Kick-off: 750 W AC servo motor with drive

Builders of small packaging, textile and woodworking machines ask us for one complete servo axis: a motor and its own mains drive, sold as a set. We plan 20,000 sets a year.

**Performance**
- 2.39 N m continuously at 3000 rpm, from single-phase 220 V.
- 7.1 N m for about a second when accelerating, up to full speed.
- Position read in steps of 0.05 degrees or finer.
- The shaft carries 335 N radially, 18 mm out from the mounting face, and 167 N axially inward.
- 20,000 hours at full load without scheduled cleaning or replacement. Hard stops come a few times an hour.

**Fits the customer's machine**
- Motor: spigot 80 h7, 3 mm high; four M6 screws on a 100 mm circle, put in from behind; shaft end 16 h6, reaching 35 mm from the mounting face, with a 5 x 5 x 25 key and an M5 end thread. No more than 165 mm behind the mounting face.
- Drive: at most 90 wide, 165 deep and 225 mm high with its mountings, on M5 screws 30 mm apart.
- Our existing 3 m extension cables (22 mm round plugs of 4 and 15 pins at the motor, M3.5 lugs and a 15-way D-sub at the drive), and the host's 25-way D-sub for commands.
- Set no heavier than 5.5 kg without extension cables.

**Surroundings and safety**
- Air up to 40 °C. The motor meets oil mist and dust; the drive sits in a closed cabinet.
- Axes are level, so nothing needs holding with the power off.
- Live terminals are covered in service and reached without tools. Settings are read and changed at the drive.
- The host's stop circuit must be able to cut the torque even if the processor hangs.

**Cost and making**
- Factory cost aim: 110 euros a set.
- We are a mid-sized motor and drive maker with machining, presswork, winding, painting and board assembly, and regular suppliers of mouldings, forgings, castings, sheet metal, sections, sintered parts and catalogue components.

# The design

## What the ratings ask of the shaft and the supply

Power is 2.39 N m × 314 rad/s = 750 W. The front bearing sits 31 mm behind the radial load and 81 mm ahead of the rear one. It therefore carries 335 × (81 + 31)/81 = 463 N, and the rear one 128 N.

An induction motor would be cheap, but at this power it usually weighs 8 to 9 kg alone, against 5.5 kg for the set. I choose a permanent-magnet synchronous motor, driving the shaft directly.

## How much iron fits between four mounting screws

The M6 heads have a radius of 5 mm and sit 50 mm from the axis, so the housing must stay within 45 mm there. Its corner channels lie at 44.2 mm. Round an 80 mm stator that leaves 4.2 mm of wall there, and 2.5 mm at the flats.

Four poles would need about twice the yoke of eight. The yoke is 3.5 mm, so another 3.5 mm would come out of slots 11.7 mm deep. I take eight poles and twelve slots, with one coil on each tooth.

Each coil has 58 turns of 0.6 mm wire, four in series to a phase. I estimate 49 V per 1000 rpm, so 3 A gives √3 × 49 × 3/104.7 = 2.43 N m.

Cogging repeats every 360/24 = 15 degrees. The magnets stand in two rows, 7.5 degrees apart, so the rows oppose each other. Both rows use one rotor sheet, because the front pack is turned over. Glass-fibre banding and two brass discs enclose the magnets. The band clears the stator by 0.75 mm.

## A frame in three lengths

A deep die-cast can would save a joint. With 1.5 degrees of draft, though, its bore, 88 mm long, would lose 2.3 mm a side, all to be turned out. An extruded housing has no draft and needs sawing, boring, tapping and one milled slot, which serves the cost aim. The shields and encoder cap have hubs, webs and bosses, so at 20,000 a year they are die-cast in A380 and turned on their fits.

I estimate the aluminium frame at 0.75 kg. In iron it would be about 2 kg and take the set to 5.9 kg.

The stator is shrunk in with 0.09 mm of interference. At 100 °C the aluminium has outgrown the steel by 0.07 mm, so a 4 x 4 x 12 key backs up the fit. Peak torque puts 7.1/0.04 = 178 N on it, about 17 MPa on its flank.

## Bearings for 20,000 hours

A 6003 would pass over the 16 mm shaft end, but its rating life at this load is under 10,000 hours. A 6204 sees 0.56 × 463 + 2 × 167 = 593 N against a rating of 12.7 kN, which gives about 54,000 hours at 3000 rpm.

The front bearing locates the shaft, with a shoulder and a circlip on each ring. The 6202 behind slides under a wave washer and takes up heat growth. A lip seal, three O-rings, a gasket and a rubber block round the leads keep oil mist out.

The C45 shaft is most stressed at the inner end of its key slot. Bending gives 13 MPa and peak torque 10 MPa, together about 22 MPa.

## Reading the angle within 165 mm

An encoder of 1000 lines gives steps of 0.09 degrees, which is too coarse. With 2500 lines and four counts a line they are 0.036 degrees. Three extra tracks tell the drive the rotor's position within 15 degrees at switch-on, enough to start it. An absolute encoder would give it exactly, for more money.

A flat on the shaft clocks the encoder to the magnets, and its slotted feet allow 7 degrees each way for phasing. I estimate 105 °C at the encoder, so it is a 120 °C grade.

The motor ends 148 mm behind its face. A holding brake would add some 30 mm and break the limit, and level axes don't need one.

## Cooling the drive without a fan

A fan brings a filter and a wearing part, so the drive cools by convection. I estimate 26 W of loss.

The power board lies flat over the sink, because the module sits between them, and it takes 192 cm². Across the back, 90 mm of width and 225 mm of height less 26 mm for brackets offer at most 179 cm². The sink goes on the left side instead, where it is also the chassis. It is one 6063 extrusion, 170 mm long. With about 0.1 m² of surface, inside and out, and an assumed 8 W/m²K it runs 33 K above the air, near 73 °C. A thermistor beside the power module stops the drive at 85 °C. Hard stops feed energy back to the bus, and a 50 ohm, 40 W resistor on the sink turns it into heat.

## Three boards in a 70 mm cover

The power board lies 10 mm off the sink, with module and rectifier beneath it on a milled land. The control board stands 25 mm above it. The two bus capacitors are 35 mm tall and stand behind the control board, so both share the same width. The display board sits behind the front with five digits and four keys.

Peak current of 9 A has a crest of 12.7 A, and the module is rated at 14 A, but only with its case at 25 °C. On the hot sink it isn't shown to bear that crest. The enable input shuts the gates without the processor. A folded polycarbonate sheet insulates the rear of the sink from the live leads there.

The cover is moulded in flame-retardant ABS, with vents at top, bottom and right. A hinged, smoked polycarbonate lid closes over the eight terminals. Two stamped stainless brackets carry the drive on the panel.

## Leads, assembly and service

Both motor leads leave through one box on the encoder cap. The cores inside have enough slack for the cap to stand 40 mm back while they are plugged.

The motor is built from the front: bearing into front shield, rotor into bearing, that unit into the stator. Rear shield, encoder and cap follow.

In the drive, module and rectifier are screwed to the sink through holes in the power board and only then soldered, so their leads carry no strain. The cover slides on from the front. Its ribbon has a loop that lets it stand 60 mm forward while plugged in.

## Check against the brief

- **Rated torque and speed:** to be tested. I estimate 2.43 N m at 3 A, with 161 V needed at 3000 rpm and 199 V available.
- **Peak torque:** missed at the top. I estimate that 7.1 N m holds to 2400 rpm and falls to 4.8 N m at 3000 on single-phase mains. Full speed needs at most 58 × 2400/3000 = 46 turns a coil, of thicker wire, which lifts the rated current to at least 3 × 58/46 = 3.8 A and the peak to 11.3 A, a crest of 16 A. The module must be rated above that crest and the sink's heat worked out again; whether the module bears the crest for a second on a hot sink is to be tested.
- **Resolution:** met, 0.036 degrees.
- **Shaft loads:** met. Tripled for the notch, 22 MPa becomes 66 MPa, against about 250 MPa for C45 in rotating bending. The bearing's 593 N includes the axial load.
- **20,000 hours:** to be tested. The front bearing's rating life is 54,000 hours, but grease, seal lip and capacitors may end sooner. Their lives must be worked out from measured temperatures, and a better grade chosen for any that falls short.
- **Hard stops:** to be tested with the customer's inertia.
- **Motor fit and length:** met, 148 mm of 165, with the 80 mm spigot, 100 mm hole circle, key and M5 thread as asked. The shaft is 16 mm thick over its outer 31 mm; the 20 mm step behind stands 1 mm out of the spigot.
- **Drive size:** met, 78 x 149 x 202 mm over screws, labels and brackets, within 90 x 165 x 225. Its slots take M5 at 30 mm.
- **Cables and command plug:** sizes met, with 22 mm plugs of 4 and 15 pins, M3.5 terminals and D-subs of 15 and 25 ways. Keying and contact order must be matched to an existing cable.
- **Mass:** estimated at 3.1 + 1.5 = 4.6 kg, to be weighed.
- **40 °C air, oil mist:** to be tested.
- **Covered terminals, settings at the drive:** settings met, cover to be tested. A finger nail opens the lid, so no tool is needed. The wires leave beside the lid through a gap of 7.5 mm. A 12 mm test finger can't pass it, but how far its tapered tip reaches in is to be tested. Teeth on the lid's edge must close the gap between the wires before that test.
- **Stop without processor:** provided, to be tested.
- **110 euros:** not costed; parts and labour must be summed before release. The extruded housing and sink, the incremental encoder and the missing fan and brake serve it.

Three more points stay open. The braking resistor shares the sink, whose 12 K of margin allows only about 9 W of average braking, and less with the new winding's higher current. Whether that is enough must be worked out from the customer's inertia and stops per hour. The encoder runs an estimated 15 K below its limit, to be measured at full load. The bus capacitors hold 54 J at 310 V after switch-off, and more just after a hard stop. A bleed resistor across them must bring them below 60 V unaided; its value and standing heat have to be worked out. The waiting time on the warning label must then be measured from the voltage at which the braking switch closes.

The model that follows has none of these changes yet. It can't be released without the bleed resistor and the lid's teeth, which guard against shock, nor without the new winding and module, which the full-speed torque needs.

design.py (build123d, millimetres) builds the pieces and their assembly, and ends with product, the parts list, where each made piece names the folder of its shop programs. Its other words: bodies: what moves as one, the first standing still; joins: how the copies of a body hold; joints: a tree, each at 0 in the pose drawn; holds_by: the pair that keeps a setting, or hand, or load; stops: copies that meet at the end of a range; followers: pushed along until they touch; cables: drawn only; order: each copy with the way it comes from, and how far; show: about six seconds of the product at work; stands: false if it is held, hung or bolted down; mounted: what a wall, door or bench holds; slack: loose by nature, but captive; in_place: wound, tied or threaded where it sits; limbs: a latch, tab or flap that bends as part of its piece; yearly: how many are made in a year; spec: the ratings, loads, sizes and flows of such a product; turn: leaves its place by turning; drives: what moves each axis; tolerances: datums, sizes and fits that matter, by piece. Part 1 of 3:

FILE: design.py
import math

from build123d import *


# ================================================================ motor sizes
# z runs rearward along the shaft from the flange face, y is up.

# Front shield. Its face is that of the 90 frame: spigot 80 h7, four holes 6.5 on a circle of 100.
FLANGE, FLANGE_T, FLANGE_CORNER = 86, 10, 6
SPIGOT_D, SPIGOT_H = 80, 3
MOUNT_PCD, MOUNT_HOLE = 100, 6.5
POCKET_R0, POCKET_R1, POCKET_DEPTH, POCKET_RIB = 22, 34, 3.5, 6
FRAME_PCD, FRONT_SCREW_ANGLE, REAR_SCREW_ANGLE = 90, 31, 59
NOTCH_W, NOTCH_DEPTH = 8.5, 5
CORING_R, CORING_ANGLES, CORING_D, CORING_DEPTH = 42.3, (21, 44, 56, 68), 3.6, 6  # keeps the flange's corners from sinking
FRONT_WEB, FRONT_HUB_D, FRONT_HUB_END = 4, 55, 25
FRONT_REGISTER_D, REAR_REGISTER_D, REGISTER_L, REGISTER_BORE = 79, 80, 4.5, 73
REGISTER_PLAY = 0.03
CORD, GLAND_DEPTH, GLAND_W = 1.5, 1.2, 2  # O-ring cord, squeezed by a fifth, and its groove
LEAD_IN = 0.5
CAST_DRAFT, CORE_DRAFT = 1.5, 3

# Seal, bearings (bore, outside, width, inner ring) and what locates them
SEAL_D, SEAL_W, SEAL_LIP_D = 35, 7, 31
SEAL_Z = 0.3 - SPIGOT_H
FRONT_BEARING, FRONT_BEARING_Z = (20, 47, 14, 28.6), 6  # 6204
REAR_BEARING, REAR_BEARING_Z = (15, 35, 11, 21.4), 88.5  # 6202
CIRCLIP_T, CIRCLIP_GROOVE_D, CIRCLIP_GROOVE_W = 1.75, 49.5, 1.85  # DIN 472
CIRCLIP_Z = FRONT_BEARING_Z + FRONT_BEARING[2]
SHAFT_CLIP_T, SHAFT_GROOVE_D, SHAFT_GROOVE_W = 1.2, 19, 1.3  # DIN 471
WAVE_OD, WAVE_ID, WAVE_T, WAVE_H = 34.6, 29, 0.4, 1.7  # 3 high when free
WAVE_Z = REAR_BEARING_Z + REAR_BEARING[2]

# Housing
BODY, BODY_FLAT, BODY_STEP, BODY_END = 85, 56, 8, 98
BODY_GROOVES, GROOVE_W, GROOVE_DEPTH = (12.5, 18, 23.5), 3.2, 1
FRAME_TAP = 10

# Rear shield and encoder cap
REAR_END, REAR_WEB, REAR_FLOOR = 107, 99, 104
REAR_HUB_D, REAR_THROAT_D = 43, 24
CAP_D, CAP_END, CAP_BORE, CAP_WALL = 71, 148, 64, 3
CAP_PILOT_D, CAP_PILOT_L = 67.6, 1
CAP_SCREW_PCD, CAP_SCREW_SEAT, CAP_BOSS_D, CAP_COUNTERBORE = 57, 139, 7, 6.2
SEALING_RING = (3.2, 6, 0.5)  # under each cap screw, whose hole lies inside the O-ring
PAD_W, PAD_TOP = 34, 37
WINDOW_W, WINDOW_L, WINDOW_R, WINDOW_Z = 13, 10, 3.5, 131
CORE_HOLE_D, CORE_HOLE_R, CORE_HOLE_ANGLE, EARTH_ANGLE, FITTING_R = 6.5, 27.7, 108, 64, 27

# Cable box, with its gasket and the grommet that grips the leads
BOX_W, BOX_L, BOX_H, BOX_TOP_W, BOX_SIDE_H, BOX_Z = 30, 21, 11, 15, 8.5, 129
BOX_SCREW_X, BOX_SCREW_DZ, BOX_SCREW_SEAT, BOX_WALL = 11.3, 5.5, 5.5, 1.8
BOX_ROOM_W, BOX_ROOM_H, BOX_CORE_D, BOX_FOOT_X, BOX_TAP = 15.6, 9, 3.2, 9.9, 4.5
GASKET_W, GASKET_EAR, GASKET_T, GASKET_SQUEEZE = 19.2, 5, 1, 0.2
BOX_FLOOR = PAD_TOP + GASKET_T - GASKET_SQUEEZE
GROMMET_L, GROMMET_SQUEEZE = 5, 0.6  # takes a sixth off its section
BOX_LIP_T, BOX_MOUTH_W, BOX_MOUTH_H = 1.2, 13.8, 7.6  # the lip keeps the grommet in when the leads are pulled
GROMMET_Z = BOX_Z - BOX_L / 2 + BOX_LIP_T
JACKET_END = GROMMET_Z + GROMMET_L + 1.5
LEAD_D, LEAD_X, LEAD_Y = 6, 3.6, 42
PLUG_D, PLUG_L = 22, 66

# Laminations. The die stacks them: half-sheared pegs of each sheet are pressed into the pits of the next, and it counts each pack to its length within 0.25.
SHEET_T, SHEETS, STACK_Z = 0.5, 104, 34
STACK_L = SHEET_T * SHEETS
PEG_D, PEG_H, PEG_FIT, PEG_ROOM = 1.5, 0.3, 0.02, 2

# Stator: twelve teeth, one coil on each, wound by a needle that runs down the middle of each slot
TURNS, WIRE_D, NEEDLE_LANE = 58, 0.6, 2.1  # 16.4 mm2 of copper in the 36 mm2 beside the lane
STATOR_D, STATOR_BORE, STATOR_FIT, STATOR_PEG_PCD = 80, 47, 0.09, 75
STATOR_KEY_W, STATOR_KEY_L, STATOR_KEY_Z, STATOR_KEY_PLAY = 4, 12, 63, 0.04
STATOR_KEY_FOOT = BODY / 2 - 0.1 - STATOR_KEY_W
SLOTS, TOOTH_W, SLOT_GAP, TIP_AT, FLANK_AT, YOKE_R = 12, 6.5, 2.6, 24.4, 24.8, 36.5
# The liners stand out of the pack, through the formers, and wrap the tooth tips: the wire is 2.5 from bare steel along every joint.
LINER_T, LINER_OUT, LINER_LIP_R = 0.25, 2.5, 23.7
WEDGE_T, WEDGE_W, WEDGE_END = 0.35, 5.4, 36
FORMER_D, FORMER_PLAY, FENCE_T, FENCE_H = 76, 0.05, 1.1, 4.5
FORMER_T, LINER_L = LINER_OUT, STACK_L + 2 * LINER_OUT
COIL_FROM, COIL_CREST, COIL_TO, COIL_END = 25.3, 34, 36, 3.6

# Rotor: two packs on one keyway, each with eight magnets bonded between its ribs, banded, and shut in by two balancing discs
ROTOR_D, ROTOR_SEAT_D, ROTOR_FIT, ROTOR_PEG_PCD = 39, 19, 0.05, 29
TAB_W, TAB_DEPTH, TAB_PLAY = 3, 1.5, 0.06  # the shaft's keyway, and the play of the sheets' tab in it
POLES, MAGNET_T, MAGNET_EDGE, MAGNET_SPAN, MAGNET_CROWN, ROW_OFFSET, BAND_T = 8, 3, 1, 41, 18, 7.5, 0.25
PACK_SHEETS, PACK_L, MAGNET_L = SHEETS // 2, STACK_L / 2, 25.6  # 0.2 of glue at each end of a magnet
RIB_H, RIB_PLAY, DISC_D, DISC_T, DISC_FIT = 0.8, 0.35, 44, 1, 0.08
PUNCH_BAND = 0.056  # tolerance of the punched bores that are pressed on the shaft

SHAFT_D, SHAFT_OUT, SHOULDER_OUT, SHAFT_CHAMFER = 16, 35, 4, 0.8
KEY_W, KEY_L, KEY_DEPTH, KEY_Z = 5, 25, 3, -18
END_THREAD, END_TAP = 5, 12
COLLAR_D, TAIL_D, TAIL_Z, TAIL_END, TAIL_THREAD, TAIL_TAP = 26, 9, 103, 124, 4, 9
TAIL_FLAT, TAIL_FLAT_L = 3.8, 10  # in line with the rotor's keyway, so that it sets the encoder's disc to the magnets
SEAT_FIT = 0.01  # k5 under the bearings

# Encoder
ENCODER_D, ENCODER_Z, ENCODER_L, ENCODER_HUB_D, ENCODER_HUB_WALL, TETHER_T = 44, 109, 26, 14, 4, 0.2
TETHER_BOSS_D, TETHER_LIFT = 22, 0.8  # the tether's two leaves are free from this boss outward, so that the body follows the shaft's end
TETHER_W, TETHER_TRIM = 13, 7  # its slots let the body turn so many degrees each way for phasing
WINDING_PLUG, WINDING_PLUG_AT = (24, 10, 5.5), (0, -13, ENCODER_Z + ENCODER_L)  # on the encoder's back

# ================================================================ drive sizes
# x runs to the right, y rearward from the front, z up from the cover's underside.

# Cover
WIDTH, DEPTH, HEIGHT, EDGE_R = 70, 148, 176, 2.5
WALL, NOSE, MOULD_DRAFT = 2.5, 24, 0.5
SIDE_WALL = 3  # top, bottom and right wall where the nose ends; they thin rearward with the draft
RIM = [(8, NOSE), (8, 48), (14, 58), (14, DEPTH)]  # left edge of top and bottom
RIM_INSIDE = [(24, NOSE), (22, DEPTH)]  # up to here they keep their thickness, to lie on the heat sink
VENT_W, VENTS = 3, 20
TOP_VENT_Y, TOP_VENT_PITCH, TOP_VENT_X, TOP_VENT_L = 21, 5.6, (37.5, 56), 16.5
SIDE_VENT_Y, SIDE_VENT_PITCH, SIDE_VENT_Z, SIDE_VENT_L, LOW_VENT_Z, LOW_VENTS = 20, 5.9, 140.5, 34, 102, 4
DIMPLES = [(16.5, 118), (18, 116), (19.5, 114)]
PANEL_W, PANEL_H, PANEL_Z, PANEL_DEPTH, PANEL_SLOPE = 64, 35.5, 151.3, 3, 25
DISPLAY_W, DISPLAY_H, DISPLAY_Z = 41, 17.5, 153
KEY_CAP_W, KEY_CAP_H, KEY_CAP_T, KEY_PITCH, KEY_ROW_Z, KEY_TRAVEL = 9.2, 6.2, 1, 10.2, 140.3, 0.25
KEY_STEM_D, KEY_FLANGE_H, KEY_FLANGE_T, KEY_PLAY = 5.6, 8.4, 0.9, 0.35
KEY_XS = [WIDTH / 2 + (k - 1.5) * KEY_PITCH for k in range(4)]
PORT_X, PORT_W, PORT_DEPTH, INNER_WALL = 48, 18.5, 5.8, 2
PORTS = [(7, 49.5), (51.3, 107), (108.8, 127.3)]  # from and to in z: encoder, commands, blanked port
BLANK_W, BLANK_H = 12, 15
BAY_W, BAY_H, BAY_Z, BAY_DEPTH = 28, 79.5, 69, 14.5  # the terminals' opening
LID_T, LID_RETURN, LID_PLAY = 1.5, 7, 0.3
PIVOT_X, PIVOT_Y, PIVOT_D, PIVOT_L, PIVOT_PLAY = 24.8, 2.8, 3, 1.6, 0.2
THROAT_W, THROAT_ANGLE = 2.7, -40  # each of the lid's eyes snaps over its round pivot with about 6 N
CATCH_X, CATCH_W, CATCH_T, CATCH_Y, CATCH_BARB = 5.5, 2.6, 1.25, 9.3, 0.8  # two barbed arms hold the lid shut with about 5 N
LID_OPEN = round(2 * math.degrees(math.atan((BAY_W - PIVOT_X) / PIVOT_Y)), 1)
LABEL_RECESS = (65, 88, 79, 60)  # middle y, z, length and height on the right wall
FILM_T = 0.25

# Heat sink
SINK_Z0, SINK_Z1 = SIDE_WALL, HEIGHT - SIDE_WALL
SINK_FRONT, SINK_BACK, FIN_TIP = 25, 146.8, -7
BASE_T, BASE_X, NOSE_BASE_X, BASE_JOG = 5, 12, 7, (50, 57)
FRONT_FIN_T, FIN_Y, FIN_PITCH, FINS, FIN_ROOT, FIN_EDGE = 4.5, 35, 8, 6, 2.2, 1.5
STUB_FIN = (3, 85)
BACK_T, BACK_END = 3, 66
SCREW_PORT_D = 7
COVER_SCREWS = [(13, 45.4), (19.5, 129.4)]
BRACKET_SCREWS, BRACKET_STEP, STEP_FROM = [(30, 140.5), (60, 140.5)], 4, (22, 135)
END_TAP_DEPTH = 8
EARTH_X, EARTH_ZS = -3.8, (16, 25.5)
SINK_FACE = BASE_X + BASE_T
SEAT_Y, SEAT_W, SEAT_H = 71, 18, 2  # a land for module, rectifier and thermistor, milled flat
SEAT_X = SINK_FACE + SEAT_H

# Brackets, slotted for M5
BRACKET_W, BRACKET_X, BRACKET_T, BRACKET_R, BRACKET_OUT = 45, 45, 1.2, 2, 13
BRACKET_FOOT = 12
BRACKET_SLOT_W, BRACKET_SLOT_PITCH, BRACKET_SLOT_DEPTH, BRACKET_CORNER = 6, 30, 10.5, 3
BRACKET_H = BRACKET_STEP + SIDE_WALL + BRACKET_OUT

# Braking resistor and the hole for its leads
RESISTOR_AT, RESISTOR_W, RESISTOR_L, RESISTOR_H, RESISTOR_PITCH, RESISTOR_FOOT = (112, 90.5), 28, 67, 16, 83, 1.2
RESISTOR_SCREWS = [(RESISTOR_AT[0], RESISTOR_AT[1] + s * RESISTOR_PITCH / 2) for s in (-1, 1)]
WIRE_HOLE_AT, WIRE_HOLE_D = (93.5, 27), 8

# Boards. Places on the power and control boards are (y, z) of the drive, on the display board (x, z).
BOARD_T, BOARD_HOLE = 1.6, 3.2
SHORT_POST, NOSE_POST, TALL_POST, POST_STUD, POST_TAP = 10, 15, 25, 5, 6
POWER_X = SINK_FACE + SHORT_POST
CONTROL_X = POWER_X + BOARD_T + TALL_POST
DISPLAY_Y = 12
POWER_OUTLINE = [(26, 4.5), (136, 4.5), (136, 171.5), (26, 171.5), (26, 107), (15, 107), (15, 31), (26, 31)]
CONTROL_SPAN = (8, 98, 5, 128)
DISPLAY_SPAN = (4.5, 65.5, 131.5, 171)
STACK_POSTS = [(31, 12), (31, 122), (92, 12), (92, 122)]
LONE_POSTS = [(31, 167.5), (98, 167.5), (118, 12)]
DISPLAY_SCREWS, DISPLAY_BOSS_D, DISPLAY_PILOT = [(9, 141), (61, 141), (9, 165), (61, 165)], 5.5, 1.7
MODULE_AT, RECTIFIER_AT, THERMISTOR_AT, ACCESS_HOLE = (SEAT_Y, 80), (SEAT_Y, 33), (SEAT_Y, 113), 6.5
MODULE_SIZE, RECTIFIER_SIZE = (22, 44.4, 5.4), (15.2, 15.2, 6.3)
# Package SDIP-25L: its two rows of leads, each from the end with lead 1, and its screw slots
MODULE_ROWS, MODULE_FIRST, MODULE_SCREW_PITCH, MODULE_SCREW_OFF, MODULE_SLOT_W = 25.23, -20.85, 39.3, 0.85, 3.4
MODULE_CONTROL_LEADS = (0, 2.35, 5.95, 8.3, 10.65, 14.25, 16.6, 20.2, 22.55, 24.9, 28.5, 30.85, 34.45, 36.8, 39.15, 41.5)
MODULE_POWER_LEADS = (41.45, 36.75, 32.05, 27.35, 20.85, 14.35, 9.65, 4.95, 0.25)
MODULE_SCREWS = [(MODULE_AT[0] + MODULE_SCREW_OFF, MODULE_AT[1] + s * MODULE_SCREW_PITCH / 2) for s in (-1, 1)]
BUS_CAPS, BUS_CAP_D, BUS_CAP_H = [(118, 69), (118, 105)], 35, 35
RELAY_AT, CHARGER_AT, SUPPLY_AT, SUPPLY_SIZE = (102, 39), (84, 35), (112, 140), (45.7, 25.4, 21.5)
STACK_AT, BRAKE_PLUG_AT, THERMISTOR_PLUG_AT, RIBBON_AT, DISPLAY_PLUG_AT = (48, 123), (110, 24), (32, 138), (40, 105), (35, 166.5)
# The insulating sheet lies on the base, steps over the cover screws' rib under the live leads, and stands between the bus capacitors and the brackets' ribs.
INSULATOR_T, INSULATOR_R, INSULATOR_PLAY, INSULATOR_FRONT = 0.5, 1, 0.5, 81
INSULATOR_ZS, INSULATOR_SHELF_Z, INSULATOR_WALL_ZS = (4, 163), 16, (46, 128)
TERMINALS, TERMINAL_PITCH, TERMINAL_Y, TERMINAL_X, STRIP_PIN_Y = 8, 9.5, 12, 13.5, 19
SOCKET_PITCH = {25: 47.04, 15: 33.32}  # jack posts of IEC 60807-3 D-sub sizes B and A
SOCKET_Z = {25: 79.3, 15: 28.4}
SOCKET_AXIS, SOCKET_Y = 6.3, 6.8  # the flanges overhang the board, so that the jack posts end 0.2 before the front and any hood seats

MOTOR = Location(Plane((0, 0, FLANGE / 2), x_dir=(-1, 0, 0), z_dir=(0, 1, 0)))
DRIVE = Location((61, -49.5, BRACKET_OUT), (0, 0, 4))
PLUG_MOUTHS = [(-89, 118, 43), (-86, 111, 16)]
PLUG_TAILS = [(-64, 71, 80), (-66, 62, 55)]
TIE_AT, TIE_ALONG, TIE_ACROSS = (-43, 39.4, 92), (0.73, -0.54, 0.41), (-0.14, 0.47, 0.87)

UP, DOWN = (Align.CENTER, Align.CENTER, Align.MIN), (Align.CENTER, Align.CENTER, Align.MAX)


# ================================================================ helpers
def tan(degrees):
    return math.tan(math.radians(degrees))


def polar(r, degrees):
    return r * math.cos(math.radians(degrees)), r * math.sin(math.radians(degrees))


def circle_of(d, count, first):
    """Evenly spaced places on a bolt circle."""
    return [polar(d / 2, first + 360 * k / count) for k in range(count)]


def corners_of(points):
    """For each corner (u, v) or (u, v, radius) of a closed outline: where its round starts, its middle, and where it ends."""
    spots, rounds = [Vector(*p[:2]) for p in points], []
    for before, here, after, p in zip(spots[-1:] + spots, spots, spots[1:] + spots[:1], points):
        a, b, radius = (before - here).normalized(), (after - here).normalized(), p[2] if len(p) > 2 else 0
        half = math.radians(a.get_angle(b)) / 2
        reach, rise = radius / math.tan(half), radius / math.sin(half) - radius
        rounds.append((here + a * reach, here + (a + b).normalized() * rise if radius else here, here + b * reach))
    return rounds


def outline(points, plane=Plane.XY):
    """A face through corners (u, v) or (u, v, radius)."""
    rounds, edges = corners_of(points), []
    for (start, middle, end), following in zip(rounds, rounds[1:] + rounds[:1]):
        if start != end:
            edges.append(Edge.make_three_point_arc(start, middle, end))
        edges.append(Edge.make_line(end, following[0]))
    face = Face(Wire(edges))
    return plane * (face if face.normal_at().Z > 0 else -face)


def section(points):
    """Half a section (r, z) or (r, z, radius), to be revolved about z."""
    return outline(points, Plane.XZ)


def turned(point, degrees):
    c, s = polar(1, degrees)
    return (point[0] * c - point[1] * s, point[0] * s + point[1] * c, *point[2:])


def front_plane(y):
    """(x, z) of the drive at a depth y; its normal points out of the front."""
    return Plane.XZ.offset(-y)


MOUNT_HOLES = circle_of(MOUNT_PCD, 4, 45)
STATOR_PEGS, ROTOR_PEGS = circle_of(STATOR_PEG_PCD, 6, 0), circle_of(ROTOR_PEG_PCD, 4, 45)
FRONT_SCREWS = circle_of(FRAME_PCD, 4, FRONT_SCREW_ANGLE)
REAR_SCREWS = circle_of(FRAME_PCD, 4, REAR_SCREW_ANGLE)
CAP_SCREWS = circle_of(CAP_SCREW_PCD, 4, 45)
TETHER_SCREWS = circle_of(2 * FITTING_R, 2, 0)
EARTH_SCREW = polar(FITTING_R, EARTH_ANGLE)
CORE_HOLE = polar(CORE_HOLE_R, CORE_HOLE_ANGLE)
BOX_SCREWS = [(s * BOX_SCREW_X, t * BOX_SCREW_DZ) for s in (-1, 1) for t in (-1, 1)]


# ================================================================ motor: castings and housing
def register(d, root, way):
    """A shield's register from its root outward, with the O-ring groove and a lead-in."""
    r = (d - REGISTER_PLAY) / 2
    steps = [(r, 0), (r, 1), (d / 2 - GLAND_DEPTH, 1), (d / 2 - GLAND_DEPTH, 1 + GLAND_W), (r, 1 + GLAND_W), (r, REGISTER_L - LEAD_IN), (r - LEAD_IN, REGISTER_L)]
    return [(radius, root + way * z) for radius, z in steps]


def front_core():
    """The cored ring between the front shield's register and its hub."""
    end = FLANGE_T + REGISTER_L
    return [(REGISTER_BORE / 2, end), (REGISTER_BORE / 2 - (end - FRONT_WEB) * tan(CORE_DRAFT), FRONT_WEB, 1.5),
            (FRONT_HUB_D / 2 + (FRONT_HUB_END - FRONT_WEB) * tan(CORE_DRAFT), FRONT_WEB, 1.5), (FRONT_HUB_D / 2, FRONT_HUB_END)]


def flange_outline():
    """The flange at its rear edge, where the die parts."""
    half = FLANGE / 2
    return [turned(p, a) for a in (0, 90, 180, 270) for p in ((half, half - FLANGE_CORNER, 2), (half - FLANGE_CORNER, half, 2))]


def face_pocket():
    """One of the four pockets in the spigot's face."""
    with BuildSketch() as ring:
        Circle(POCKET_R1)
        Circle(POCKET_R0, mode=Mode.SUBTRACT)
        for angle in (45, -45):
            Rectangle(FLANGE, POCKET_RIB, rotation=angle, mode=Mode.SUBTRACT)
        fillet(ring.vertices(), 1.5)
    with BuildPart() as pocket:
        extrude(Pos(0, 0, -SPIGOT_H) * ring.faces().sort_by(Axis.X)[-1], POCKET_DEPTH, dir=(0, 0, 1), taper=8)
        fillet(pocket.faces().sort_by(Axis.Z)[-1].edges(), 0.8)
    return pocket.part


def screw_notch():
    """The open seat of one front frame screw."""
    with BuildPart() as notch:
        with BuildSketch(Plane.XY.offset(NOTCH_DEPTH).reverse()):
            with Locations((FRONT_SCREWS[0][0] + NOTCH_W / 2, -FRONT_SCREWS[0][1])):
                SlotCenterToCenter(NOTCH_W, NOTCH_W - 0.5)
        extrude(amount=NOTCH_DEPTH + 1, taper=-CORE_DRAFT)
    return notch.part


def flange_coring():
    """The cored holes behind one corner of the flange; the housing covers them."""
    with BuildPart() as holes:
        with Locations(*[(*polar(CORING_R, angle), FLANGE_T - CORING_DEPTH) for angle in CORING_ANGLES]):
            Cone(CORING_D / 2 - CORING_DEPTH * tan(CORE_DRAFT), CORING_D / 2 + tan(CORE_DRAFT), CORING_DEPTH + 1, align=UP)
    return holes.part


def make_front_shield():
    bore, floor = FRONT_BEARING[1] / 2, SEAL_Z + SEAL_W
    groove = [(bore, CIRCLIP_Z + CIRCLIP_GROOVE_W), (CIRCLIP_GROOVE_D / 2, CIRCLIP_Z + CIRCLIP_GROOVE_W), (CIRCLIP_GROOVE_D / 2, CIRCLIP_Z), (bore, CIRCLIP_Z)]
    spigot = (SPIGOT_D - 0.02) / 2
    pocket, notch, coring = face_pocket(), screw_notch(), flange_coring()
    with BuildPart() as shield:
        extrude(Pos(0, 0, FLANGE_T) * -outline(flange_outline()), FLANGE_T, taper=CAST_DRAFT)
        Cylinder(REGISTER_BORE / 2 + 1, 3 * FLANGE_T, mode=Mode.SUBTRACT)
        revolve(section([(SEAL_D / 2 + LEAD_IN, -SPIGOT_H), (spigot - LEAD_IN, -SPIGOT_H), (spigot, LEAD_IN - SPIGOT_H), (spigot, 0),
                         *register(FRONT_REGISTER_D, FLANGE_T, 1), *front_core(),
                         (bore + LEAD_IN, FRONT_HUB_END), (bore, FRONT_HUB_END - LEAD_IN), *groove, (bore, FRONT_BEARING_Z),
                         (SEAL_LIP_D / 2, FRONT_BEARING_Z), (SEAL_LIP_D / 2, floor), (SEAL_D / 2, floor), (SEAL_D / 2, LEAD_IN - SPIGOT_H)]), Axis.Z)
        with PolarLocations(0, 4):
            add([pocket, notch, coring], mode=Mode.SUBTRACT)
        with Locations(*MOUNT_HOLES):
            Hole(MOUNT_HOLE / 2)
        with Locations(*FRONT_SCREWS):
            Hole(4.5 / 2)
    return shield.part


def body_outline(grooved):
    """The housing's section: four flats between corner channels that clear the mounting bolts. The top flat lacks the inner grooves."""
    half, edge, points = BODY / 2, BODY_FLAT / 2, []
    for angle in (0, 90, 180, 270):
        grooves = (BODY_GROOVES[1:] if angle == 90 else BODY_GROOVES) if grooved else ()
        side = [(half, -edge, 1)]
        for y in sorted(s * g for g in grooves for s in (-1, 1)):
            side += [(half, y - GROOVE_W / 2), (half - GROOVE_DEPTH, y - GROOVE_W / 2 + 0.5), (half - GROOVE_DEPTH, y + GROOVE_W / 2 - 0.5), (half, y + GROOVE_W / 2)]
        side += [(half, edge, 1), (half - BODY_STEP, edge, 1.5), (edge, half - BODY_STEP, 1.5)]
        points += [turned(p, angle) for p in side]
    return points


def make_housing():
    front, rear = FRONT_REGISTER_D / 2, STATOR_D / 2
    with BuildPart() as housing:
        extrude(Pos(0, 0, FLANGE_T) * outline(body_outline(True)), BODY_END - FLANGE_T)
        revolve(section([(0, FLANGE_T), (front + LEAD_IN, FLANGE_T), (front, FLANGE_T + LEAD_IN), (front, STACK_Z), (rear, STACK_Z),
                         (rear, BODY_END - LEAD_IN), (rear + LEAD_IN, BODY_END), (0, BODY_END)]), Axis.Z, mode=Mode.SUBTRACT)
        with Locations(*[Location((x, y, FLANGE_T), (180, 0, 0)) for x, y in FRONT_SCREWS], *[(x, y, BODY_END) for x, y in REAR_SCREWS]):
            add(tapped(4, 0.7, FRAME_TAP), mode=Mode.SUBTRACT)
        with BuildSketch(Plane((0, BODY / 2, STATOR_KEY_Z), x_dir=(0, 0, 1), z_dir=(0, 1, 0))):
            SlotOverall(STATOR_KEY_L + STATOR_KEY_PLAY, STATOR_KEY_W + STATOR_KEY_PLAY)
        extrude(amount=-STATOR_KEY_W, mode=Mode.SUBTRACT)
    return housing.part


def drill_depth(pitch, depth):
    """Depth of the full-size core hole under a blind thread."""
    return depth + 2.5 * pitch


def tapped(d, pitch, depth):
    """A blind tapped hole down from z = 0, with its core hole and drill point."""
    core, deep = (d - pitch) / 2, drill_depth(pitch, depth)
    with BuildPart() as hole:
        revolve(section([(0, 0), (d / 2, 0), (d / 2, -depth), (core, -depth), (core, -deep), (0, -deep - core * tan(20))]), Axis.Z)
    return hole.part


def rear_core():
    """The cored ring between the rear shield's hub and its register."""
    end = BODY_END - REGISTER_L
    return [(REAR_HUB_D / 2, REAR_BEARING_Z), (REAR_HUB_D / 2 + (REAR_WEB - REAR_BEARING_Z) * tan(CORE_DRAFT), REAR_WEB, 1.5),
            (REGISTER_BORE / 2 - (REAR_WEB - end) * tan(2 * CORE_DRAFT), REAR_WEB, 1.5), (REGISTER_BORE / 2, end)]


def make_rear_shield():
    bore, pilot = REAR_BEARING[1] / 2, CAP_PILOT_D / 2
    gland = pilot + GLAND_DEPTH
    with BuildPart() as shield:
        extrude(Pos(0, 0, BODY_END) * outline(body_outline(False)), REAR_END - BODY_END, taper=CAST_DRAFT)
        Cylinder(REGISTER_BORE / 2 + 1, 3 * REAR_END, mode=Mode.SUBTRACT)
        revolve(section([(bore + LEAD_IN, REAR_BEARING_Z), *rear_core(), *register(REAR_REGISTER_D, BODY_END, -1)[::-1], (REAR_REGISTER_D / 2 - 0.5, REAR_END),
                         (gland + 0.3, REAR_END), (gland, REAR_END - 0.3), (gland, REAR_FLOOR + CAP_PILOT_L), (pilot, REAR_FLOOR + CAP_PILOT_L), (pilot, REAR_FLOOR),
                         (REAR_THROAT_D / 2, REAR_FLOOR), (REAR_THROAT_D / 2, WAVE_Z + WAVE_H), (bore, WAVE_Z + WAVE_H), (bore, REAR_BEARING_Z + LEAD_IN)]), Axis.Z)
        with Locations(*REAR_SCREWS):
            Cylinder(4.5 / 2, REAR_END, align=UP, mode=Mode.SUBTRACT)
        with Locations(*CAP_SCREWS, *TETHER_SCREWS, EARTH_SCREW):
            Cylinder(3 / 2, REAR_END, align=UP, mode=Mode.SUBTRACT)
        with Locations(CORE_HOLE):
            Cylinder(CORE_HOLE_D / 2, REAR_END, align=UP, mode=Mode.SUBTRACT)
    return shield.part


def cap_room():
    """The room inside the encoder cap, between its four screw bosses."""
    floor = CAP_END - CAP_WALL
    with BuildPart() as room:
        with BuildSketch(Plane.XY.offset(REAR_FLOOR)) as mouth:
            Circle(CAP_BORE / 2)
            with PolarLocations(CAP_SCREW_PCD / 2 + CAP_BOSS_D / 2, 4, 45):
                SlotCenterToCenter(CAP_BOSS_D, CAP_BOSS_D, mode=Mode.SUBTRACT)
            fillet(mouth.vertices().filter_by(lambda v: abs(math.hypot(v.X, v.Y) - CAP_BORE / 2) < 0.01 and min(abs(v.X), abs(v.Y)) > 1), 2.5)
        extrude(amount=floor - REAR_FLOOR, taper=CAST_DRAFT)
        fillet(room.faces().sort_by(Axis.Z)[-1].edges(), 1)
    return room.part


def cap_skin(stock=0):
    """The cap's drum and the pad for the cable box; stock is left on the pad for milling."""
    slope = (CAP_END - REAR_END) * tan(CAST_DRAFT)
    with BuildPart() as skin:
        revolve(section([(0, REAR_END), (CAP_D / 2, REAR_END), (CAP_D / 2 - slope, CAP_END, 2), (0, CAP_END)]), Axis.Z)
        top = PAD_TOP + stock
        root = outline([(-PAD_W / 2 - slope, 20), (PAD_W / 2 + slope, 20), (PAD_W / 2 + slope, top + (slope if stock else 0)), (-PAD_W / 2 - slope, top + (slope if stock else 0))], Plane.XY.offset(REAR_END))
        end = outline([(-PAD_W / 2, 20), (PAD_W / 2, 20), (PAD_W / 2, top), (-PAD_W / 2, top)], Plane.XY.offset(CAP_END))
        loft([root, end], ruled=True)
    return skin.part


def cap_counterbore():
    with BuildPart() as sink:
        Cone(CAP_COUNTERBORE / 2, CAP_COUNTERBORE / 2 + (CAP_END - CAP_SCREW_SEAT) * tan(CORE_DRAFT), CAP_END - CAP_SCREW_SEAT, align=UP)
    return sink.part


PAD = Plane((0, PAD_TOP, BOX_Z), x_dir=(-1, 0, 0), z_dir=(0, 1, 0))  # its y is the motor's z


def make_encoder_cap():
    pilot = (CAP_PILOT_D - 0.06) / 2
    skin, room, sink, thread = cap_skin(), cap_room(), cap_counterbore(), tapped(3, 0.5, BOX_TAP)
    with BuildPart() as cap:
        add(skin)
        revolve(section([(0, REAR_FLOOR), (pilot - 0.3, REAR_FLOOR), (pilot, REAR_FLOOR + 0.3), (pilot, REAR_END), (0, REAR_END)]), Axis.Z)
        add(room, mode=Mode.SUBTRACT)
        with Locations(*[(x, y, CAP_SCREW_SEAT) for x, y in CAP_SCREWS]):
            add(sink, mode=Mode.SUBTRACT)
            Hole(3.4 / 2)
        with BuildSketch(PAD):
            with Locations((0, WINDOW_Z - BOX_Z)):
                RectangleRounded(WINDOW_W, WINDOW_L, WINDOW_R)
        extrude(amount=-10, mode=Mode.SUBTRACT)
        with Locations(*[PAD * Pos(x, y) for x, y in BOX_SCREWS]):
            add(thread, mode=Mode.SUBTRACT)
    return cap.part


def box_room():
    """The cable box's room, whose front end is the seat of the grommet, and the mouth for the leads."""
    with BuildPart() as room:
        with BuildSketch():
            with Locations((0, (BOX_LIP_T - BOX_WALL) / 2)):
                RectangleRounded(BOX_ROOM_W, BOX_L - BOX_LIP_T - BOX_WALL, 0.5)
        extrude(amount=BOX_ROOM_H, taper=1)
        with BuildSketch():
            with Locations((0, -BOX_L / 2)):
                Rectangle(BOX_MOUTH_W, 4 * BOX_LIP_T)
        extrude(amount=BOX_MOUTH_H, taper=1)
    return room.part


def make_cable_box():
    """Its sole lies on z = 0; the leads leave toward -y. Four feet land on the cap beside the gasket and set its squeeze."""
    half, lean, foot = BOX_W / 2, BOX_SIDE_H * tan(1), GASKET_T - GASKET_SQUEEZE
    room = box_room()
    with BuildPart() as box:
        with BuildSketch():
            RectangleRounded(BOX_W, BOX_L, 1)
        extrude(amount=BOX_H, taper=1)
        roof = outline([(-half - 1, 0), (half + 1, 0), (half + 1, BOX_SIDE_H), (half - lean, BOX_SIDE_H), (BOX_TOP_W / 2, BOX_H), (-BOX_TOP_W / 2, BOX_H), (lean - half, BOX_SIDE_H), (-half - 1, BOX_SIDE_H)], Plane.XZ)
        extrude(roof, BOX_L, both=True, mode=Mode.INTERSECT)
        add(room, mode=Mode.SUBTRACT)
        with BuildSketch():
            RectangleRounded(BOX_W, BOX_L, 1)
            Rectangle(2 * BOX_FOOT_X, 2 * BOX_L, mode=Mode.SUBTRACT)
            Rectangle(2 * BOX_W, GASKET_EAR + 2 * BOX_FOOT_X - GASKET_W, mode=Mode.SUBTRACT)
        extrude(amount=-foot)
        with Locations(*[(x, y, BOX_SCREW_SEAT) for x, y in BOX_SCREWS]):
            Cone(2.9, 3, BOX_H - BOX_SCREW_SEAT, align=UP, mode=Mode.SUBTRACT)
            Cone(1.7, 1.6, BOX_SCREW_SEAT + foot, align=DOWN, mode=Mode.SUBTRACT)
        with Locations((-BOX_SCREW_X, 0), (BOX_SCREW_X, 0)):  # cored out between the screws
            Cone(BOX_CORE_D / 2, BOX_CORE_D / 2 - 0.2, BOX_SCREW_SEAT, align=UP, mode=Mode.SUBTRACT)
    return box.part


def gasket_outline():
    """A frame round the window, with two ears that lie between the box's feet."""
    right = [(GASKET_W / 2, -BOX_L / 2), (GASKET_W / 2, -GASKET_EAR / 2), (BOX_W / 2, -GASKET_EAR / 2)]
    right += [(u, -v) for u, v in right[::-1]]
    return right + [(-u, v) for u, v in right[::-1]]


def make_box_gasket():
    with BuildPart() as gasket:
        with BuildSketch():
            add(outline(gasket_outline()))
            with Locations((0, WINDOW_Z - BOX_Z)):
                RectangleRounded(WINDOW_W, WINDOW_L, WINDOW_R, mode=Mode.SUBTRACT)
        extrude(amount=GASKET_T)
    return gasket.part


def make_lead_grommet():
    """Its bores run along z; it is a little larger than its seat, so that the box squeezes it onto the leads."""
    with BuildPart() as grommet:
        with BuildSketch():
            Rectangle(BOX_ROOM_W + GROMMET_SQUEEZE, BOX_ROOM_H + GROMMET_SQUEEZE, align=(Align.CENTER, Align.MIN))
            with Locations(*[(s * LEAD_X, LEAD_Y - BOX_FLOOR) for s in (-1, 1)]):
                Circle(LEAD_D / 2, mode=Mode.SUBTRACT)
        extrude(amount=GROMMET_L)
    return grommet.part


# ================================================================ motor: stator and rotor
SLOT_HALF = 180 / SLOTS


def slot_outline():
    """One slot, from the tooth on +x to the next; it runs out into the bore."""
    flank = TOOTH_W / 2
    lip = [turned((r, -SLOT_GAP / 2), SLOT_HALF) for r in (STATOR_BORE / 2 - 1.5, TIP_AT)]
    half = [*lip, (FLANK_AT, flank, 0.4), (math.sqrt(YOKE_R ** 2 - flank ** 2), flank, 0.5)]
    other = [turned((p[0], -p[1], *p[2:]), 2 * SLOT_HALF) for p in half[::-1]]
    return [*half, polar(YOKE_R, SLOT_HALF), *other]


def key_notch():
    """In the rim, behind the top tooth."""
    half, out = (STATOR_KEY_W + STATOR_KEY_PLAY) / 2, STATOR_D / 2 + 0.5
    return [(-half, STATOR_KEY_FOOT, 0.25), (half, STATOR_KEY_FOOT, 0.25), (half, out), (-half, out)]


def make_stator_sheet():
    slot, notch = outline(slot_outline()), outline(key_notch())
    with BuildPart() as sheet:
        with BuildSketch():
            Circle((STATOR_D + STATOR_FIT) / 2)
            Circle(STATOR_BORE / 2, mode=Mode.SUBTRACT)
            add(notch, mode=Mode.SUBTRACT)
            with PolarLocations(0, SLOTS):
                add(slot, mode=Mode.SUBTRACT)
        extrude(amount=SHEET_T)
        with Locations(*STATOR_PEGS):
            Cylinder((PEG_D + PEG_FIT) / 2, SHEET_T + PEG_H, align=UP)
            Cylinder(PEG_D / 2, PEG_H, align=UP, mode=Mode.SUBTRACT)
    return sheet.part


def make_slot_liner():
    slot = outline(slot_outline())
    room = offset(slot, -LINER_T, kind=Kind.INTERSECTION)
    with BuildPart() as liner:
        with BuildSketch():
            add(slot)
            add(room, mode=Mode.SUBTRACT)
            Circle(LINER_LIP_R, mode=Mode.SUBTRACT)
        extrude(amount=LINER_L)
    return liner.part


def make_slot_wedge():
    """Creased to a T about +x: its wings lie on the liner and shut the slot, its doubled web parts the two phases."""
    corner = turned((FLANK_AT, TOOTH_W / 2), -SLOT_HALF)
    slope = (corner[0] - TIP_AT) / (-corner[1] - SLOT_GAP / 2)
    floor = TIP_AT + LINER_T * math.hypot(1, slope)
    tip = floor + slope * (WEDGE_W - SLOT_GAP) / 2
    half = [(floor, SLOT_GAP / 2), (tip, WEDGE_W / 2), (tip + WEDGE_T, WEDGE_W / 2), (floor + WEDGE_T, SLOT_GAP / 2), (floor + WEDGE_T, WEDGE_T), (WEDGE_END, WEDGE_T)]
    with BuildPart() as wedge:
        extrude(outline(half + [(u, -v) for u, v in half[::-1]]), LINER_L)
    return wedge.part


def make_coil_former():
    """Caps the teeth at one end of the pack and slips over the liners' ends. A fence on each tooth and a wall round them all keep the turns off the frame."""
    slot = offset(outline(slot_outline()), FORMER_PLAY, kind=Kind.INTERSECTION)
    with BuildPart() as former:
        with BuildSketch():
            Circle(FORMER_D / 2)
            Circle(STATOR_BORE / 2 + 0.2, mode=Mode.SUBTRACT)
            with PolarLocations(0, SLOTS):
                add(slot, mode=Mode.SUBTRACT)
        extrude(amount=FORMER_T)
        with BuildSketch(Plane.XY.offset(FORMER_T)):
            with PolarLocations(COIL_FROM - 0.1 - FENCE_T / 2, SLOTS):
                Rectangle(FENCE_T, TOOTH_W - 4 * FORMER_PLAY)
        extrude(amount=FENCE_H, taper=1)
        inner, outer, lean = YOKE_R + 0.15, FORMER_D / 2, FENCE_H * tan(1)
        revolve(section([(inner, FORMER_T), (outer, FORMER_T), (outer - lean, FORMER_T + FENCE_H), (inner + lean, FORMER_T + FENCE_H)]), Axis.Z)
        with PolarLocations(STATOR_PEG_PCD / 2, len(STATOR_PEGS)):  # notches for the last sheet's pegs
            Box(2 * PEG_ROOM, PEG_ROOM, 2 * PEG_H, align=UP, mode=Mode.SUBTRACT)
    return former.part


def make_coil():
    """Lies round the tooth on +x, with the pack's middle at z = 0; it fills each slot up to the needle's lane."""
    lane = NEEDLE_LANE / 2 / polar(1, SLOT_HALF)[0]
    with BuildPart() as coil:
        for r, end in ((COIL_FROM, 0.7 * COIL_END), (COIL_CREST, COIL_END), (COIL_TO + 0.1, 0.6 * COIL_END)):
            with BuildSketch(Plane.YZ.offset(r)):
                RectangleRounded(2 * (r * tan(SLOT_HALF) - lane), LINER_L + 2 * end, end + 1)
        loft(ruled=True)
        Cylinder(COIL_TO, 2 * LINER_L, rotation=(0, 0, 180), mode=Mode.INTERSECT)
        Box(STATOR_D, TOOTH_W + 2 * LINER_T, LINER_L, mode=Mode.SUBTRACT)
    return coil.part


def rotor_outline():
    """Eight round seats, with a rib between each two. They stand half the rows' offset from the tab, so that a pack turned over gives the other row."""
    r, seat = ROTOR_D / 2, MAGNET_SPAN / 2 + RIB_PLAY
    pole = [polar(r + RIB_H, -seat), polar(r, -seat), (r / polar(1, seat)[0], 0, r - 0.1), polar(r, seat), polar(r + RIB_H, seat)]
    return [turned(p, 360 * k / POLES + ROW_OFFSET / 2) for k in range(POLES) for p in pole]


ROTOR_BORE, TAB_FOOT = ROTOR_SEAT_D - ROTOR_FIT, ROTOR_SEAT_D / 2 - TAB_DEPTH
TAB_TIP = TAB_FOOT + 0.2


def make_rotor_sheet():
    with BuildPart() as sheet:
        extrude(outline(rotor_outline()), SHEET_T)
        with BuildSketch():
            Circle(ROTOR_BORE / 2)
            with Locations((0, TAB_TIP)):
                RectangleRounded(TAB_W - TAB_PLAY, 2 * TAB_DEPTH, 0.3, align=(Align.CENTER, Align.MIN), mode=Mode.SUBTRACT)
        extrude(amount=SHEET_T, mode=Mode.SUBTRACT)
        with Locations(*ROTOR_PEGS):
            Cylinder((PEG_D + PEG_FIT) / 2, SHEET_T + PEG_H, align=UP)
            Cylinder(PEG_D / 2, PEG_H, align=UP, mode=Mode.SUBTRACT)
    return sheet.part


def make_balancing_disc():
    with BuildPart() as disc:
        add(make_ring(ROTOR_SEAT_D - DISC_FIT, DISC_D, DISC_T))
        with Locations(*ROTOR_PEGS):
            Hole(PEG_ROOM / 2)
    return disc.part


def make_magnet():
    """A loaf on +x, thin at its edges so that the field is near a sine."""
    core, half, top = ROTOR_D / 2, MAGNET_SPAN / 2, ROTOR_D / 2 + MAGNET_T
    with BuildPart() as magnet:
        with BuildSketch():
            with BuildLine():
                inner = ThreePointArc(polar(core, -half), (core, 0), polar(core, half))
                crown = ThreePointArc(polar(top, -MAGNET_CROWN / 2), (top, 0), polar(top, MAGNET_CROWN / 2))
                Polyline(inner @ 0, polar(core + MAGNET_EDGE, -half), crown @ 0)
                Polyline(inner @ 1, polar(core + MAGNET_EDGE, half), crown @ 1)
            make_face()
        extrude(amount=MAGNET_L)
    return magnet.part


def make_magnet_band():
    with BuildPart() as band:
        Cylinder(ROTOR_D / 2 + MAGNET_T + BAND_T, STACK_L, align=UP)
        Hole(ROTOR_D / 2 + MAGNET_T)
    return band.part


# Steps of the shaft from its front end: diameter, and where the step ends
SHAFT_STEPS = [(SHAFT_D - 0.01, -SHOULDER_OUT), (FRONT_BEARING[0] + SEAT_FIT, CIRCLIP_Z), (COLLAR_D, STACK_Z - DISC_T),
               (ROTOR_SEAT_D, REAR_BEARING_Z), (REAR_BEARING[0] + SEAT_FIT, TAIL_Z), (TAIL_D - 0.02, TAIL_END)]


def shaft_profile():
    """(r, z) from the front end to the rear, with a lead-in on each step."""
    points, start = [], -SHAFT_OUT
    for k, (d, end) in enumerate(SHAFT_STEPS):
        lead = SHAFT_CHAMFER if k == 0 else LEAD_IN
        points += [(d / 2 - lead, start), (d / 2, start + lead)] if k <= 2 else [(d / 2, start)]
        points += [(d / 2, end - lead), (d / 2 - lead, end)] if k >= 2 else [(d / 2, end)]
        start = end
    return points


def make_shaft():
    front, rear = tapped(END_THREAD, 0.8, END_TAP), tapped(TAIL_THREAD, 0.7, TAIL_TAP)
    groove = make_ring(SHAFT_GROOVE_D, COLLAR_D, SHAFT_GROOVE_W)
    with BuildPart() as shaft:
        revolve(section([(0, -SHAFT_OUT), *shaft_profile(), (0, TAIL_END)]), Axis.Z)
        with Locations((0, 0, FRONT_BEARING_Z - SHAFT_GROOVE_W)):
            add(groove, mode=Mode.SUBTRACT)
        for place, hole, d in ((Location((0, 0, -SHAFT_OUT), (180, 0, 0)), front, END_THREAD), (Location((0, 0, TAIL_END)), rear, TAIL_THREAD)):
            with Locations(place):
                add(hole, mode=Mode.SUBTRACT)
                Cone(d / 2, d / 2 + LEAD_IN, LEAD_IN, align=DOWN, mode=Mode.SUBTRACT)
        with BuildSketch(Plane((0, SHAFT_D / 2 - KEY_DEPTH, KEY_Z), x_dir=(0, 0, 1), z_dir=(0, 1, 0))):
            SlotOverall(KEY_L, KEY_W)
        extrude(amount=KEY_W, mode=Mode.SUBTRACT)
        with BuildSketch(Plane((0, TAB_FOOT, STACK_Z), x_dir=(0, 0, 1), z_dir=(0, 1, 0))):  # open to the rear, where the packs go on
            SlotCenterPoint((STACK_L / 2 + TAB_W, 0), (0, 0), TAB_W)
        extrude(amount=COLLAR_D, mode=Mode.SUBTRACT)
        with Locations((0, TAIL_FLAT, TAIL_END)):
            Box(TAIL_D, TAIL_D, TAIL_FLAT_L, align=(Align.CENTER, Align.MIN, Align.MAX), mode=Mode.SUBTRACT)
    return shaft.part


# ================================================================ motor: bought parts
def make_ring(bore, outside, width):
    with BuildPart() as ring:
        Cylinder(outside / 2, width, align=UP)
        Hole(bore / 2)
    return ring.part


def raceway(width, r):
    """The groove in which the balls run, cut into a shoulder of radius r."""
    return [(r, 0.25 * width), (r - 0.1 * width, 0.4 * width), (r - 0.1 * width, 0.6 * width), (r, 0.75 * width)]


def make_inner_ring(bore, outside, width, shoulder):
    with BuildPart() as ring:
        revolve(section([(bore / 2, 0), (shoulder / 2, 0), *raceway(width, shoulder / 2), (shoulder / 2, width), (bore / 2, width)]), Axis.Z)
    return ring.part


def make_outer_ring(bore, outside, width, shoulder):
    gap, land = shoulder / 2 + 0.04, outside / 2 - 0.2 * (outside - bore) / 1.6
    with BuildPart() as ring:
        revolve(section([(gap, 0.3), (land, 0.3), (land, 0), (outside / 2, 0), (outside / 2, width), (land, width), (land, width - 0.3), (gap, width - 0.3),
                         *raceway(width, gap)[::-1]]), Axis.Z)
    return ring.part


def make_shaft_seal():
    """The air side lies on z = 0; the lip is drawn as it sits on the shaft."""
    r, room = FRONT_BEARING[0] / 2, (SEAL_D - FRONT_BEARING[0]) / 2
    case = [(0.93, 0), (1, 0.1), (1, 0.9), (0.93, 1), (0.76, 1), (0.72, 0.95), (0.72, 0.28)]
    lip = [(0.3, 0.28), (0.25, 0.42), (0.3, 0.56), (0.36, 0.6), (0.36, 0.88), (0.3, 0.95), (0.23, 0.95), (0, 0.72), (0.2, 0.28), (0.08, 0.1), (0.08, 0), (0.3, 0), (0.35, 0.1), (0.6, 0.1), (0.65, 0)]
    with BuildPart() as seal:
        revolve(section([(r + a * room, b * SEAL_W) for a, b in case] + [(r + a * SEAL_W, b * SEAL_W) for a, b in lip]), Axis.Z)
    return seal.part


def make_circlip():
    outer = CIRCLIP_GROOVE_D / 2
    with BuildPart() as clip:
        with BuildSketch():
            Circle(outer)
            with Locations((0, -0.9)):
                Circle(outer - 3.5, mode=Mode.SUBTRACT)
            with Locations((-6.2, -20.6), (6.2, -20.6)):
                Circle(2.8)
                Circle(1.25, mode=Mode.SUBTRACT)
            Rectangle(7.3, outer + 1, align=(Align.CENTER, Align.MAX), mode=Mode.SUBTRACT)
        extrude(amount=CIRCLIP_T)
    return clip.part

def make_shaft_circlip():
    inner = SHAFT_GROOVE_D / 2
    with BuildPart() as clip:
        with BuildSketch():
            with Locations((0, 0.5)):
                Circle(inner + 2.1)
            with Locations((-3.8, -10.8), (3.8, -10.8)):
                Circle(2.1)
                Circle(1, mode=Mode.SUBTRACT)
            Circle(inner, mode=Mode.SUBTRACT)
            Rectangle(3.6, 2 * inner, align=(Align.CENTER, Align.MAX), mode=Mode.SUBTRACT)
        extrude(amount=SHAFT_CLIP_T)
    return clip.part


def make_wave_washer():
    wave = (WAVE_H - WAVE_T) / 2
    rims = [Edge.make_spline([(*polar(d / 2, a), wave + polar(wave, 3 * a)[0]) for a in range(0, 360, 10)], periodic=True) for d in (WAVE_ID, WAVE_OD)]
    with BuildPart() as washer:
        extrude(Face.make_surface_from_curves(*rims), amount=WAVE_T, dir=(0, 0, 1))
    return washer.part


def make_o_ring(bore):
    with BuildPart() as ring:
        Torus((bore + CORD) / 2, CORD / 2)
    return ring.part


def make_key(width, length):
    """DIN 6885 A."""
    with BuildPart() as key:
        with BuildSketch():
            SlotOverall(length, width)
        extrude(amount=width)
        chamfer(key.faces().sort_by(Axis.Z)[0].edges() + key.faces().sort_by(Axis.Z)[-1].edges(), 0.3)
    return key.part


ENCODER_PLUG = (0, ENCODER_D / 2 + 4, ENCODER_Z + ENCODER_L - 4)


def make_encoder_body():
    """With its spring tether, whose slotted feet lie on the rear shield, and its keyed plug."""
    root, knee, leaf, foot = ENCODER_HUB_D / 2 + 1, ENCODER_D / 2 + 1, ENCODER_Z - TETHER_LIFT, REAR_FLOOR + TETHER_T
    tether = [(root, leaf), (knee, leaf), (knee, foot), (FITTING_R + 3.5, foot), (FITTING_R + 3.5, REAR_FLOOR),
              (knee - TETHER_T, REAR_FLOOR), (knee - TETHER_T, leaf - TETHER_T), (root, leaf - TETHER_T)]
    with BuildPart() as body:
        with Locations((0, 0, ENCODER_Z)):
            Cylinder(ENCODER_D / 2, ENCODER_L, align=UP)
            Cylinder(TETHER_BOSS_D / 2, TETHER_LIFT, align=DOWN)
        chamfer(body.edges().sort_by(Axis.Z)[-1], 1)
        Cylinder(ENCODER_HUB_D / 2 + 0.1, CAP_END, align=UP, mode=Mode.SUBTRACT)
        for side in (-1, 1):
            extrude(outline([(side * x, z) for x, z in tether], Plane.XZ), TETHER_W / 2, both=True)
        with BuildSketch(Plane.XY.offset(REAR_FLOOR)):
            with PolarLocations(0, len(TETHER_SCREWS)):
                SlotArc(Edge.make_circle(FITTING_R, start_angle=-TETHER_TRIM, end_angle=TETHER_TRIM), 3.2)
        extrude(amount=TETHER_T, mode=Mode.SUBTRACT)
        with Locations(ENCODER_PLUG):
            Box(18, 7, 4, align=(Align.CENTER, Align.MAX, Align.CENTER))
    return body.part


def make_encoder_hub():
    with BuildPart() as hub:
        revolve(section([(TAIL_D / 2, ENCODER_Z - 1), (ENCODER_HUB_D / 2, ENCODER_Z - 1), (ENCODER_HUB_D / 2, ENCODER_Z + ENCODER_L - 1), (4.5, ENCODER_Z + ENCODER_L - 1),
                         (4.5, TAIL_END + ENCODER_HUB_WALL), (2.2, TAIL_END + ENCODER_HUB_WALL), (2.2, TAIL_END), (TAIL_D / 2, TAIL_END)]), Axis.Z)
        with Locations((0, TAIL_FLAT + 0.02, TAIL_END)):  # the flat in its bore
            Box(TAIL_D - 2, 1, TAIL_FLAT_L - 2, align=(Align.CENTER, Align.MIN, Align.MAX))
    return hub.part


def make_winding_plug():
    """A latched pair of plug and socket along x; its adhesive pad lies on z = 0."""
    length, width, height = WINDING_PLUG
    with BuildPart() as plug:
        Box(length, width - 1.6, height - 1, align=UP)
        Box(length / 2, width, height, align=(Align.MAX, Align.CENTER, Align.MIN))
        with Locations((0, 0, height - 1)):
            Box(length / 3, 3, 1.6, align=UP)
    return plug.part


LUG_T, LUG_L = 0.75, 11


def make_earth_lug():
    """The wire leaves along +x."""
    with BuildPart() as lug:
        with BuildSketch():
            Circle(5.7 / 2)
            Rectangle(LUG_L - 4, 3, align=(Align.MIN, Align.CENTER))
            Circle(3.2 / 2, mode=Mode.SUBTRACT)
        extrude(amount=LUG_T)
        with BuildSketch(Plane.YZ.offset(LUG_L - 5)):
            with Locations((0, 1.7)):
                Circle(1.65)
                Circle(0.9, mode=Mode.SUBTRACT)
        extrude(amount=5)
    return lug.part


def make_plug(pins, pin_d):
    """The mouth lies on z = 0: threaded shell with its key, collar, barrel, ribbed gland nut and dome."""
    r = PLUG_D / 2
    thread = [p for k in range(9) for p in ((r - 0.4, 0.6 + k), (r, 1.1 + k))]
    with BuildPart() as plug:
        revolve(section([(0, 11), (r - 2, 11), (r - 2, 0), (r - 0.8, 0), *thread, (r - 0.4, 9.6), (r, 10), (r, 14), (r + 0.5, 14), (r + 0.5, 17), (r - 1, 17), (r - 1, 18.2),
                         (r, 18.2), (r - 0.8, 40), (r - 2.5, 40), (r - 2.5, 58), (r - 3, PLUG_L, 5), (LEAD_D / 2, PLUG_L), (LEAD_D / 2, PLUG_L - 8), (0, PLUG_L - 8)]), Axis.Z)
        for z, length, ribbed in ((41, 3.5, False), (45.5, 12, True)):
            with BuildSketch(Plane.XY.offset(z)):
                RegularPolygon(r - 2, 6, major_radius=False)
                Circle(r - 0.9, mode=Mode.INTERSECT)
                if ribbed:
                    with PolarLocations(r - 2, 6, 30), GridLocations(0, 1.2, 1, 7):
                        Circle(0.3, mode=Mode.SUBTRACT)
            extrude(amount=length)
        with Locations((r - 2, 0, 2)):
            Box(2, 2, 9, align=UP)
        with Locations(*[(x, y, 3) for x, y in pins]):
            Cylinder(pin_d / 2, 8, align=UP)
    return plug.part


POWER_PINS = circle_of(10, 4, 45)
SIGNAL_PINS = [(3.2 * (k - (n - 1) / 2), 3.2 * (row - 1.5)) for row, n in enumerate((3, 4, 5, 3)) for k in range(n)]


def make_film(width, height, radius):
    with BuildPart() as film:
        with BuildSketch():
            RectangleRounded(width, height, radius)
        extrude(amount=FILM_T)
    return film.part


MOTOR_LABEL, MOTOR_LABEL_Z = (32, 40, 1.5), 52
TYPE_LABEL, TYPE_LABEL_Z = (31, 5, 1.2), 171.7
SIDE_LABEL = (LABEL_RECESS[2] - 4, LABEL_RECESS[3] - 4, 1)
RATING_LABEL, RATING_LABEL_AT, SERIAL_LABEL_AT = (30, 50, 2), (123, 75), (20, 96)


def make_motor_label():
    return make_film(*MOTOR_LABEL)


def make_type_label():
    return make_film(*TYPE_LABEL)


def make_rating_label():
    return make_film(*RATING_LABEL)


def make_side_label():
    return make_film(*SIDE_LABEL)


# ================================================================ screws and standoffs
def make_cap_screw(d, length):
    """ISO 4762."""
    head, key = {3: (5.5, 2.5), 4: (7, 3)}[d]
    with BuildPart() as screw:
        Cylinder(head / 2, d, align=UP)
        chamfer(screw.edges().sort_by(Axis.Z)[-1], d / 10)
        Cylinder(d / 2, length, align=DOWN)
        with BuildSketch(Plane.XY.offset(d)):
            RegularPolygon(key / 2, 6, major_radius=False)
        extrude(amount=-0.55 * d, mode=Mode.SUBTRACT)
    return screw.part


def make_pan_screw(d, length):
    """ISO 7045, or its self-tapping kind."""
    head, high = {2.2: (4, 1.6), 3: (5.6, 2.4), 3.5: (7, 2.6)}[d]
    with BuildPart() as screw:
        Cylinder(head / 2, high, align=UP)
        fillet(screw.edges().sort_by(Axis.Z)[-1], 0.55 * high)
        Cylinder(d / 2, length, align=DOWN)
        with Locations((0, 0, high)):
            for angle in (0, 90):
                Box(0.55 * head, 0.13 * head, 0.55 * high, rotation=(0, 0, angle), align=DOWN, mode=Mode.SUBTRACT)
    return screw.part


LOCK_WASHER_T = 0.8


def make_lock_washer():
    """DIN 127 B, M3, pressed flat."""
    with BuildPart() as washer:
        Cylinder(6.2 / 2, LOCK_WASHER_T, align=UP)
        Hole(3.4 / 2)
        with Locations(Location((3.1, 0, LOCK_WASHER_T / 2), (30, 0, 0))):
            Box(3.1, 0.25, 4 * LOCK_WASHER_T, mode=Mode.SUBTRACT)
    return washer.part


SUNK_HEAD_D = 6.72


def make_sunk_screw(length):
    """ISO 10642, M3; its head's top lies on z = 0."""
    with BuildPart() as screw:
        revolve(section([(0, 0), (SUNK_HEAD_D / 2, 0), (1.5, 1.5 - SUNK_HEAD_D / 2), (1.5, -length), (0, -length)]), Axis.Z)
        with BuildSketch():
            RegularPolygon(1, 6, major_radius=False)
        extrude(amount=-1.3, mode=Mode.SUBTRACT)
    return screw.part


def make_standoff(length):
    with BuildPart() as post:
        with BuildSketch():
            RegularPolygon(5.5 / 2, 6, major_radius=False, rotation=30)
        extrude(amount=length)
        Cylinder(1.5, POST_STUD, align=DOWN)
        with Locations((0, 0, length)):
            Cylinder(1.5, POST_TAP, align=DOWN, mode=Mode.SUBTRACT)
    return post.part
